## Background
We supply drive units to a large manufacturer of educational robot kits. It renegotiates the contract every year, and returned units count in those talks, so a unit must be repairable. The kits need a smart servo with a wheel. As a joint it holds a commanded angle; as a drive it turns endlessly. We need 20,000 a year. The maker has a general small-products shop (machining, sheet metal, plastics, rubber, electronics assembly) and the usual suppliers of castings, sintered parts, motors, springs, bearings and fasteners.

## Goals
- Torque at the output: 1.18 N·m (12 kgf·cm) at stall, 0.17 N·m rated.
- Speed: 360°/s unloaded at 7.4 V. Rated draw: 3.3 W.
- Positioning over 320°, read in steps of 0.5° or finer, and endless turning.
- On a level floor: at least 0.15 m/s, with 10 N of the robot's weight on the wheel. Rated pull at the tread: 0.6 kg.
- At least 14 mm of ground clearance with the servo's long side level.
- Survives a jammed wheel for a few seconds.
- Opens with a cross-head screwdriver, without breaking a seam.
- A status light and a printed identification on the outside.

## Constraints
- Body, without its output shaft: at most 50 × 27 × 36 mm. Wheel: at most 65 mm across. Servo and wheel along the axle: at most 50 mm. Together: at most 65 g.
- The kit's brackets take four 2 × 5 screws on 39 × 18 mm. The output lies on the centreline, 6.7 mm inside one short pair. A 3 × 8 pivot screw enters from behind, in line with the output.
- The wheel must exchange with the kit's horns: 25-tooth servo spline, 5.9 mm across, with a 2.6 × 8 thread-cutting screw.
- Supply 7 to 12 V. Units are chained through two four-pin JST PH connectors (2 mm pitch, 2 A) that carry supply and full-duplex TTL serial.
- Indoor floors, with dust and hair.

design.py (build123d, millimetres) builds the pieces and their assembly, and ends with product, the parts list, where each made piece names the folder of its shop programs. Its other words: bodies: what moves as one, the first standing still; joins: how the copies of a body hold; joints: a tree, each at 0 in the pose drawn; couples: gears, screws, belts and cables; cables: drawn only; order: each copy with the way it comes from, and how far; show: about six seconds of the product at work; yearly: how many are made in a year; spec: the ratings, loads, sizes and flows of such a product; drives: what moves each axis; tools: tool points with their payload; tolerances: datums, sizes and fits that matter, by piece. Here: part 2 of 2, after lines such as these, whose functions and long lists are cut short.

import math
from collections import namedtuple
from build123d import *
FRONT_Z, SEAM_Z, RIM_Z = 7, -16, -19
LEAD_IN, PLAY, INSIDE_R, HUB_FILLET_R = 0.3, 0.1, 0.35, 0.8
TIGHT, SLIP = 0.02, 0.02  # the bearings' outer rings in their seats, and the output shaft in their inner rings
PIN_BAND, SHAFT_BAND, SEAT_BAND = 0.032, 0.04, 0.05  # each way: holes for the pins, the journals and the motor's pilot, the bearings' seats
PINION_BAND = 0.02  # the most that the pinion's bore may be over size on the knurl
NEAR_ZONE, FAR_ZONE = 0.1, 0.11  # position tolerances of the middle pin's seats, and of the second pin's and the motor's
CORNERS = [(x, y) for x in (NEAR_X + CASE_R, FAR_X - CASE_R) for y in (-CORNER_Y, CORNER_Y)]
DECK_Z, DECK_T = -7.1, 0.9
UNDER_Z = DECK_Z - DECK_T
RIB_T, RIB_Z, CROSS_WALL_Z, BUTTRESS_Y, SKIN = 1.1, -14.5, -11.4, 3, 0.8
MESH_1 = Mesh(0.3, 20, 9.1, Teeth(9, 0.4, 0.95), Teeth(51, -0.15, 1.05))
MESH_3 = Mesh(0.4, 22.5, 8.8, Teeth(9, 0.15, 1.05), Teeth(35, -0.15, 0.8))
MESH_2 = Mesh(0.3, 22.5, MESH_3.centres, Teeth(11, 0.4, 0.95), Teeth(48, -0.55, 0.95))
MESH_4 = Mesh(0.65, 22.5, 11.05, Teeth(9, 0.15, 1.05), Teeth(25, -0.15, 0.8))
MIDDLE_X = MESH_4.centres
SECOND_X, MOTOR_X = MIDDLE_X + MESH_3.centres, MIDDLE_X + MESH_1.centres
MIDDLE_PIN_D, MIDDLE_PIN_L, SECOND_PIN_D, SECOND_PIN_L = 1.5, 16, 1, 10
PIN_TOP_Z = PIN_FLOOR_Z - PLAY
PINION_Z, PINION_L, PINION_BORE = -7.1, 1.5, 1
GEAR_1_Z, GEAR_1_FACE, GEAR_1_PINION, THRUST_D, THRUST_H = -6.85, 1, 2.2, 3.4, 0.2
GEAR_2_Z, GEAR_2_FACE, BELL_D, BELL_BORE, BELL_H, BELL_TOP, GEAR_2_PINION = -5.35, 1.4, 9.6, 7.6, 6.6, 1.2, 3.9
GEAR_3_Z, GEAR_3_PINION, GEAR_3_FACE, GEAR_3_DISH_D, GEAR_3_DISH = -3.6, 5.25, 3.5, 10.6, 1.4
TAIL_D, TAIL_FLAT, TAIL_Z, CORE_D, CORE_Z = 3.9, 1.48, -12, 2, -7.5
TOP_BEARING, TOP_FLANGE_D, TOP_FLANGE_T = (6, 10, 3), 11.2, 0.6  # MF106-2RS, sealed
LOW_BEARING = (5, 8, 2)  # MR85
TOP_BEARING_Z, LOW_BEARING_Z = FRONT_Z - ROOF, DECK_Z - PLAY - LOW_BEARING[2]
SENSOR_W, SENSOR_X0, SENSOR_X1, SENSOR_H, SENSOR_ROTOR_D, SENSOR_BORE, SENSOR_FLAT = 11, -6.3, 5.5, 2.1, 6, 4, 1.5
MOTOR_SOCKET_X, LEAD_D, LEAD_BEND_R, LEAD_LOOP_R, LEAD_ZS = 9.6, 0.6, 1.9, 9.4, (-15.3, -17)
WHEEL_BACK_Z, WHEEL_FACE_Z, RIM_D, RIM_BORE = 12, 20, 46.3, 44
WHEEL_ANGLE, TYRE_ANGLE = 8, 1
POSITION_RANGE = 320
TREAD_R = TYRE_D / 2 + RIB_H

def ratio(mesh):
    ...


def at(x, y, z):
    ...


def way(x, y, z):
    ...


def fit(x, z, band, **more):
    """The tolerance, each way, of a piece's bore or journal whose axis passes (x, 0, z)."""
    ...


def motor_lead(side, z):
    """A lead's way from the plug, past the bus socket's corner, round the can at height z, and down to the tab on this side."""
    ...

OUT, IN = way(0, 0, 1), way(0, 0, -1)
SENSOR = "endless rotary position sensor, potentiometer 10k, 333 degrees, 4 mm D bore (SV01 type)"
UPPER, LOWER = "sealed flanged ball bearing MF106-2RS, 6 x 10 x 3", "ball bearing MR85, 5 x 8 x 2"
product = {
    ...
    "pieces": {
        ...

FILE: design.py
        "Upper bearing inner ring": {"bought": UPPER, "material": "bearing steel 100Cr6", "finish": "steel", "grams": 0.2},
        "Lower bearing outer ring": {"bought": LOWER, "material": "bearing steel 100Cr6", "finish": "steel", "grams": 0.2},
        "Lower bearing inner ring": {"bought": LOWER, "material": "bearing steel 100Cr6", "finish": "steel", "grams": 0.1},
        "Position sensor": {"bought": SENSOR, "material": "PPS", "finish": "black plastic", "grams": 0.3},
        "Sensor rotor": {"bought": SENSOR, "material": "PPS", "finish": "white plastic", "grams": 0.06},
        "Bus socket": {"bought": "JST B4B-PH-K socket, 4 pins at 2 mm, 2 A", "material": "PA6", "finish": "white plastic", "grams": 0.25},
        "Motor socket": {"bought": "JST BM02B-ACHSS socket, 2 pins at 1.2 mm, 2 A", "material": "PA6", "finish": "white plastic", "grams": 0.03},
        "Motor plug": {"bought": "JST ACHR-02V-S plug, 2 contacts crimped on the motor's leads, 2 A", "material": "PBT-GF30", "finish": "white plastic", "grams": 0.03},
        "Shim": {"bought": "shim washer 6 x 7 x 0.2, picked from 0.1 to 0.3 in steps of 0.05", "material": "stainless steel 304", "finish": "steel", "grams": 0.02},
        "Middle pin": {"bought": "hardened and ground pin 1.5 m6 x 16, length ground to 0/-0.1", "material": "bearing steel 100Cr6", "finish": "steel", "grams": 0.22},
        "Second pin": {"bought": "hardened and ground pin 1 m6 x 10, length ground to 0/-0.1", "material": "bearing steel 100Cr6", "finish": "steel", "grams": 0.06},
        "Case screw": {"bought": "TAPPING 2x16"},
        "Wheel screw": {"bought": "TAPPING 2.6x8", "finish": "blackened steel"},
    },
    "bodies": {
        "case": ["Middle case-1"],
        "wheel": ["Output gear-1", "Shim-1", "Upper bearing inner ring-1", "Lower bearing inner ring-1", "Sensor rotor-1", "Wheel-1", "Tyre-1", "Wheel screw-1"],
        "third gear": ["Third gear-1"],
        "second gear": ["Second gear-1"],
        "first gear": ["First gear-1"],
        "rotor": ["Motor rotor-1", "Motor pinion-1"],
    },
    "joins": [
        ["Motor pinion-1", "Motor rotor-1", "press"],  # on the shaft's knurl
        ["Motor-1", "Middle case-1", "glue"],
        ["Lower bearing outer ring-1", "Middle case-1", "press"],
        ["Upper bearing outer ring-1", "Gear cover-1", "press"],
        ["Wheel-1", "Output gear-1", "press"],  # a light push fit on the spline; the screw keeps it on
        ["Sensor rotor-1", "Output gear-1", "press"],  # keyed by the flat; only the two light ribs are tight
        ["Board-1", "Rear cover-1", "clamp"],  # squeezed between four pips and the middle case's ledges by the case screws
        ["Position sensor-1", "Board-1", "solder"],
        ["Bus socket-1", "Board-1", "solder"],
        ["Bus socket-2", "Board-1", "solder"],
        ["Motor socket-1", "Board-1", "solder"],
        ["Motor plug-1", "Motor socket-1", "press"],  # its contacts grip the socket's blades
        ["LED window-1", "Rear cover-1", "glue"],
        ["Label-1", "Gear cover-1", "glue"],  # self-adhesive
        ["Tyre-1", "Wheel-1", "press"],  # stretched over the rim's ridge, and drawn at its moulded size
    ],
    "joints": [
        {"name": "output", "type": "hinge", "on": "case", "moves": "wheel", "at": at(0, 0, 0), "axis": OUT},
        {"name": "third gear", "type": "hinge", "on": "case", "moves": "third gear", "at": at(MIDDLE_X, 0, 0), "axis": OUT},
        {"name": "second gear", "type": "hinge", "on": "case", "moves": "second gear", "at": at(SECOND_X, 0, GEAR_2_Z + BELL_H), "axis": OUT},
        {"name": "first gear", "type": "hinge", "on": "case", "moves": "first gear", "at": at(MIDDLE_X, 0, GEAR_1_Z + GEAR_1_FACE), "axis": OUT},
        {"name": "rotor", "type": "hinge", "on": "case", "moves": "rotor", "at": at(MOTOR_X, 0, UNDER_Z), "axis": OUT},
    ],
    "couples": [
        {"follows": "third gear", "drive": "output", "ratio": ratio(MESH_4), "between": ["Third gear-1", "Output gear-1"]},
        {"follows": "second gear", "drive": "third gear", "ratio": ratio(MESH_3), "between": ["Second gear-1", "Third gear-1"]},
        {"follows": "first gear", "drive": "second gear", "ratio": ratio(MESH_2), "between": ["First gear-1", "Second gear-1"]},
        {"follows": "rotor", "drive": "first gear", "ratio": ratio(MESH_1), "between": ["Motor pinion-1", "First gear-1"]},
    ],
    # 5.5 mN m x 267 x 0.81 = 1.19 N m at stall; 16000 rpm / 267 = 60 rpm. The train is greased.
    # At stall meshes 1 to 4 carry 4, 17, 64 and 145 N. With one pair of teeth in contact, the centres opened by the fits and the root's notch counted,
    # the roots bear about 45, 140, 150 and 150 MPa (a seventh of it at rated torque); the resin's strength is about 190. Stall is brief: see the current limit below.
    "drives": [{"joint": "output", "by": ["Motor-1", "Motor rotor-1"], "rated": 0.17, "peak": 1.18, "speed": 360, "brake": False}],
    "tools": [{"on": "Tyre-1", "at": at(TREAD_R, 0, (WHEEL_BACK_Z + WHEEL_FACE_Z) / 2), "payload_kg": 0.6}],
    # VBAT: 7 to 12 V (7.4 nominal) from the host through either bus socket, 0.45 A rated, 1.5 A at most; the other socket passes it on.
    # A chain may draw 2 A, the sockets' rating: the host lowers the servos' current limits to suit, or feeds each by a lead of its own. The fuse is the host's.
    # +5V: from the board's regulator, 25 mA, for controller, position sensor, thermistor and LED.
    # Motor: H-bridge Q1 to Q4 (5 A), through socket J3, its plug (2 A) and the two leads below. Both low sides on brake the motor.
    # The low sides are pulsed. The high sides only set the direction, and each has 0.25 ms to turn off before its own low side comes on.
    # Current limit: the bridge returns through a 50 milliohm shunt, read by the controller's comparator and ADC. The comparator ends each pulse at 1.5 A,
    # at any supply voltage, and the overload protection turns the bridge off after a few seconds at that current.
    # Thermistor: at the board's edge, 1 mm from the motor's can, with a dab of thermal compound between them.
    # Position sensor, thermistor and supply divider: on the board, to the controller's ADC. No wire crosses the joint.
    # Stop: the bridge is off at reset, and the firmware (not part of this design) turns it off on command or at a fault; an emergency stop cuts VBAT upstream.
    "cables": [
        {"d": LEAD_D, "finish": "red rubber", "through": motor_lead(-1, LEAD_ZS[0])},
        {"d": LEAD_D, "finish": "black rubber", "through": motor_lead(1, LEAD_ZS[1])},
    ],
    # Motor, board and rear cover go in first. The case then stands on its rear cover in a nest, and each gear is meshed in view from above;
    # the sensor's rotor is clocked to the shaft's flat through the lower bearing.
    "order": [
        {"put": ["Middle case-1"]},
        {"put": ["Lower bearing outer ring-1", "Lower bearing inner ring-1"], "from": OUT, "travel": 15},
        {"group": "motor", "steps": [{"put": ["Motor-1", "Motor rotor-1"]}, {"put": ["Motor pinion-1"], "from": OUT, "travel": 5}]},
        {"put": ["@motor"], "from": IN, "travel": 20},
        {"group": "board", "steps": [
            {"put": ["Board-1"]},
            {"put": ["Position sensor-1", "Sensor rotor-1"], "from": OUT, "travel": 5},
            {"put": ["Motor socket-1"], "from": IN, "travel": 5},
            {"put": ["Bus socket-1", "Bus socket-2"], "from": IN, "travel": 8}]},
        {"put": ["@board"], "from": IN, "travel": 18},
        {"put": ["Motor plug-1"], "from": IN, "travel": 10},
        {"group": "rear", "steps": [{"put": ["Rear cover-1"]}, {"put": ["LED window-1"], "from": OUT, "travel": 15}]},
        {"put": ["@rear"], "from": IN, "travel": 15},
        {"put": ["First gear-1"], "path": [way(-2.6, 0, 0), way(0, 0, 15)]},
        {"put": ["Middle pin-1", "Second pin-1"], "from": OUT, "travel": 15},
        {"put": ["Second gear-1"], "from": OUT, "travel": 15},
        {"put": ["Output gear-1"], "from": OUT, "travel": 22},
        {"put": ["Third gear-1"], "from": OUT, "travel": 20},
        {"put": ["Shim-1"], "from": OUT, "travel": 10},
        {"group": "front", "steps": [{"put": ["Gear cover-1"]}, {"put": ["Upper bearing outer ring-1", "Upper bearing inner ring-1"], "from": IN, "travel": 20}]},
        {"put": ["@front"], "from": OUT, "travel": 24},
        {"put": [f"Case screw-{n + 1}" for n in range(len(CORNERS))], "from": IN, "travel": 25},
        {"put": ["Label-1"], "from": OUT, "travel": 8},
        {"group": "wheel", "steps": [{"put": ["Wheel-1"]}, {"put": ["Tyre-1"], "from": OUT, "travel": 12}]},
        {"put": ["@wheel"], "from": OUT, "travel": 12},
        {"put": ["Wheel screw-1"], "from": OUT, "travel": 18},
    ],
    "show": [
        {"light": True, "seconds": 0.5},
        {"move": {"output": POSITION_RANGE / 2 - WHEEL_ANGLE}, "seconds": 1},
        {"move": {"output": -POSITION_RANGE / 2 - WHEEL_ANGLE}, "seconds": 1.6},
        {"move": {"output": 720}, "seconds": 3, "steady": True},
    ],
    # The fits that set the gears' centres and carry the sensor.
    "tolerances": {
        "Middle case": {"features": [
            fit(0, LOW_BEARING_Z + LOW_BEARING[2] / 2, SEAT_BAND),
            fit(MIDDLE_X, UNDER_Z, PIN_BAND, position=NEAR_ZONE),
            fit(SECOND_X, PIN_TOP_Z - SECOND_PIN_L + SKIN, PIN_BAND, position=FAR_ZONE),
            fit(MOTOR_X, DECK_Z, SHAFT_BAND, position=FAR_ZONE)]},
        "Gear cover": {"features": [
            fit(0, FRONT_Z, SEAT_BAND),
            fit(MIDDLE_X, TOP_BEARING_Z, PIN_BAND, position=NEAR_ZONE),
            fit(SECOND_X, PIN_TOP_Z - LEAD_IN, PIN_BAND, position=FAR_ZONE)]},
        "Motor pinion": {"features": [{"at": [0, 0, PINION_L / 2], "size": [0, PINION_BAND]}]},
        "First gear": {"features": [fit(0, GEAR_1_FACE, PIN_BAND)]},
        "Second gear": {"features": [fit(0, BELL_H, PIN_BAND)]},
        "Third gear": {"features": [fit(0, GEAR_3_PINION, PIN_BAND)]},
        "Output gear": {"features": [
            fit(0, FRONT_Z, SHAFT_BAND, d=TOP_BEARING[0] - SLIP),
            fit(0, LOW_BEARING_Z + LOW_BEARING[2] / 2, SHAFT_BAND, d=LOW_BEARING[0] - SLIP),
            fit(0, TAIL_Z + SENSOR_H / 2, SHAFT_BAND, d=TAIL_D)]},
    },
    "spec": {"grams": 56, "volts": 7.4, "watts": 3.3, "loads": [
        {"joint": "output", "newton_metres": 1.18},
        {"on": "Tyre-1", "newtons": 10, "way": way(0, 1, 0), "at": at(0, -TREAD_R, (WHEEL_BACK_Z + WHEEL_FACE_Z) / 2)}]},
}
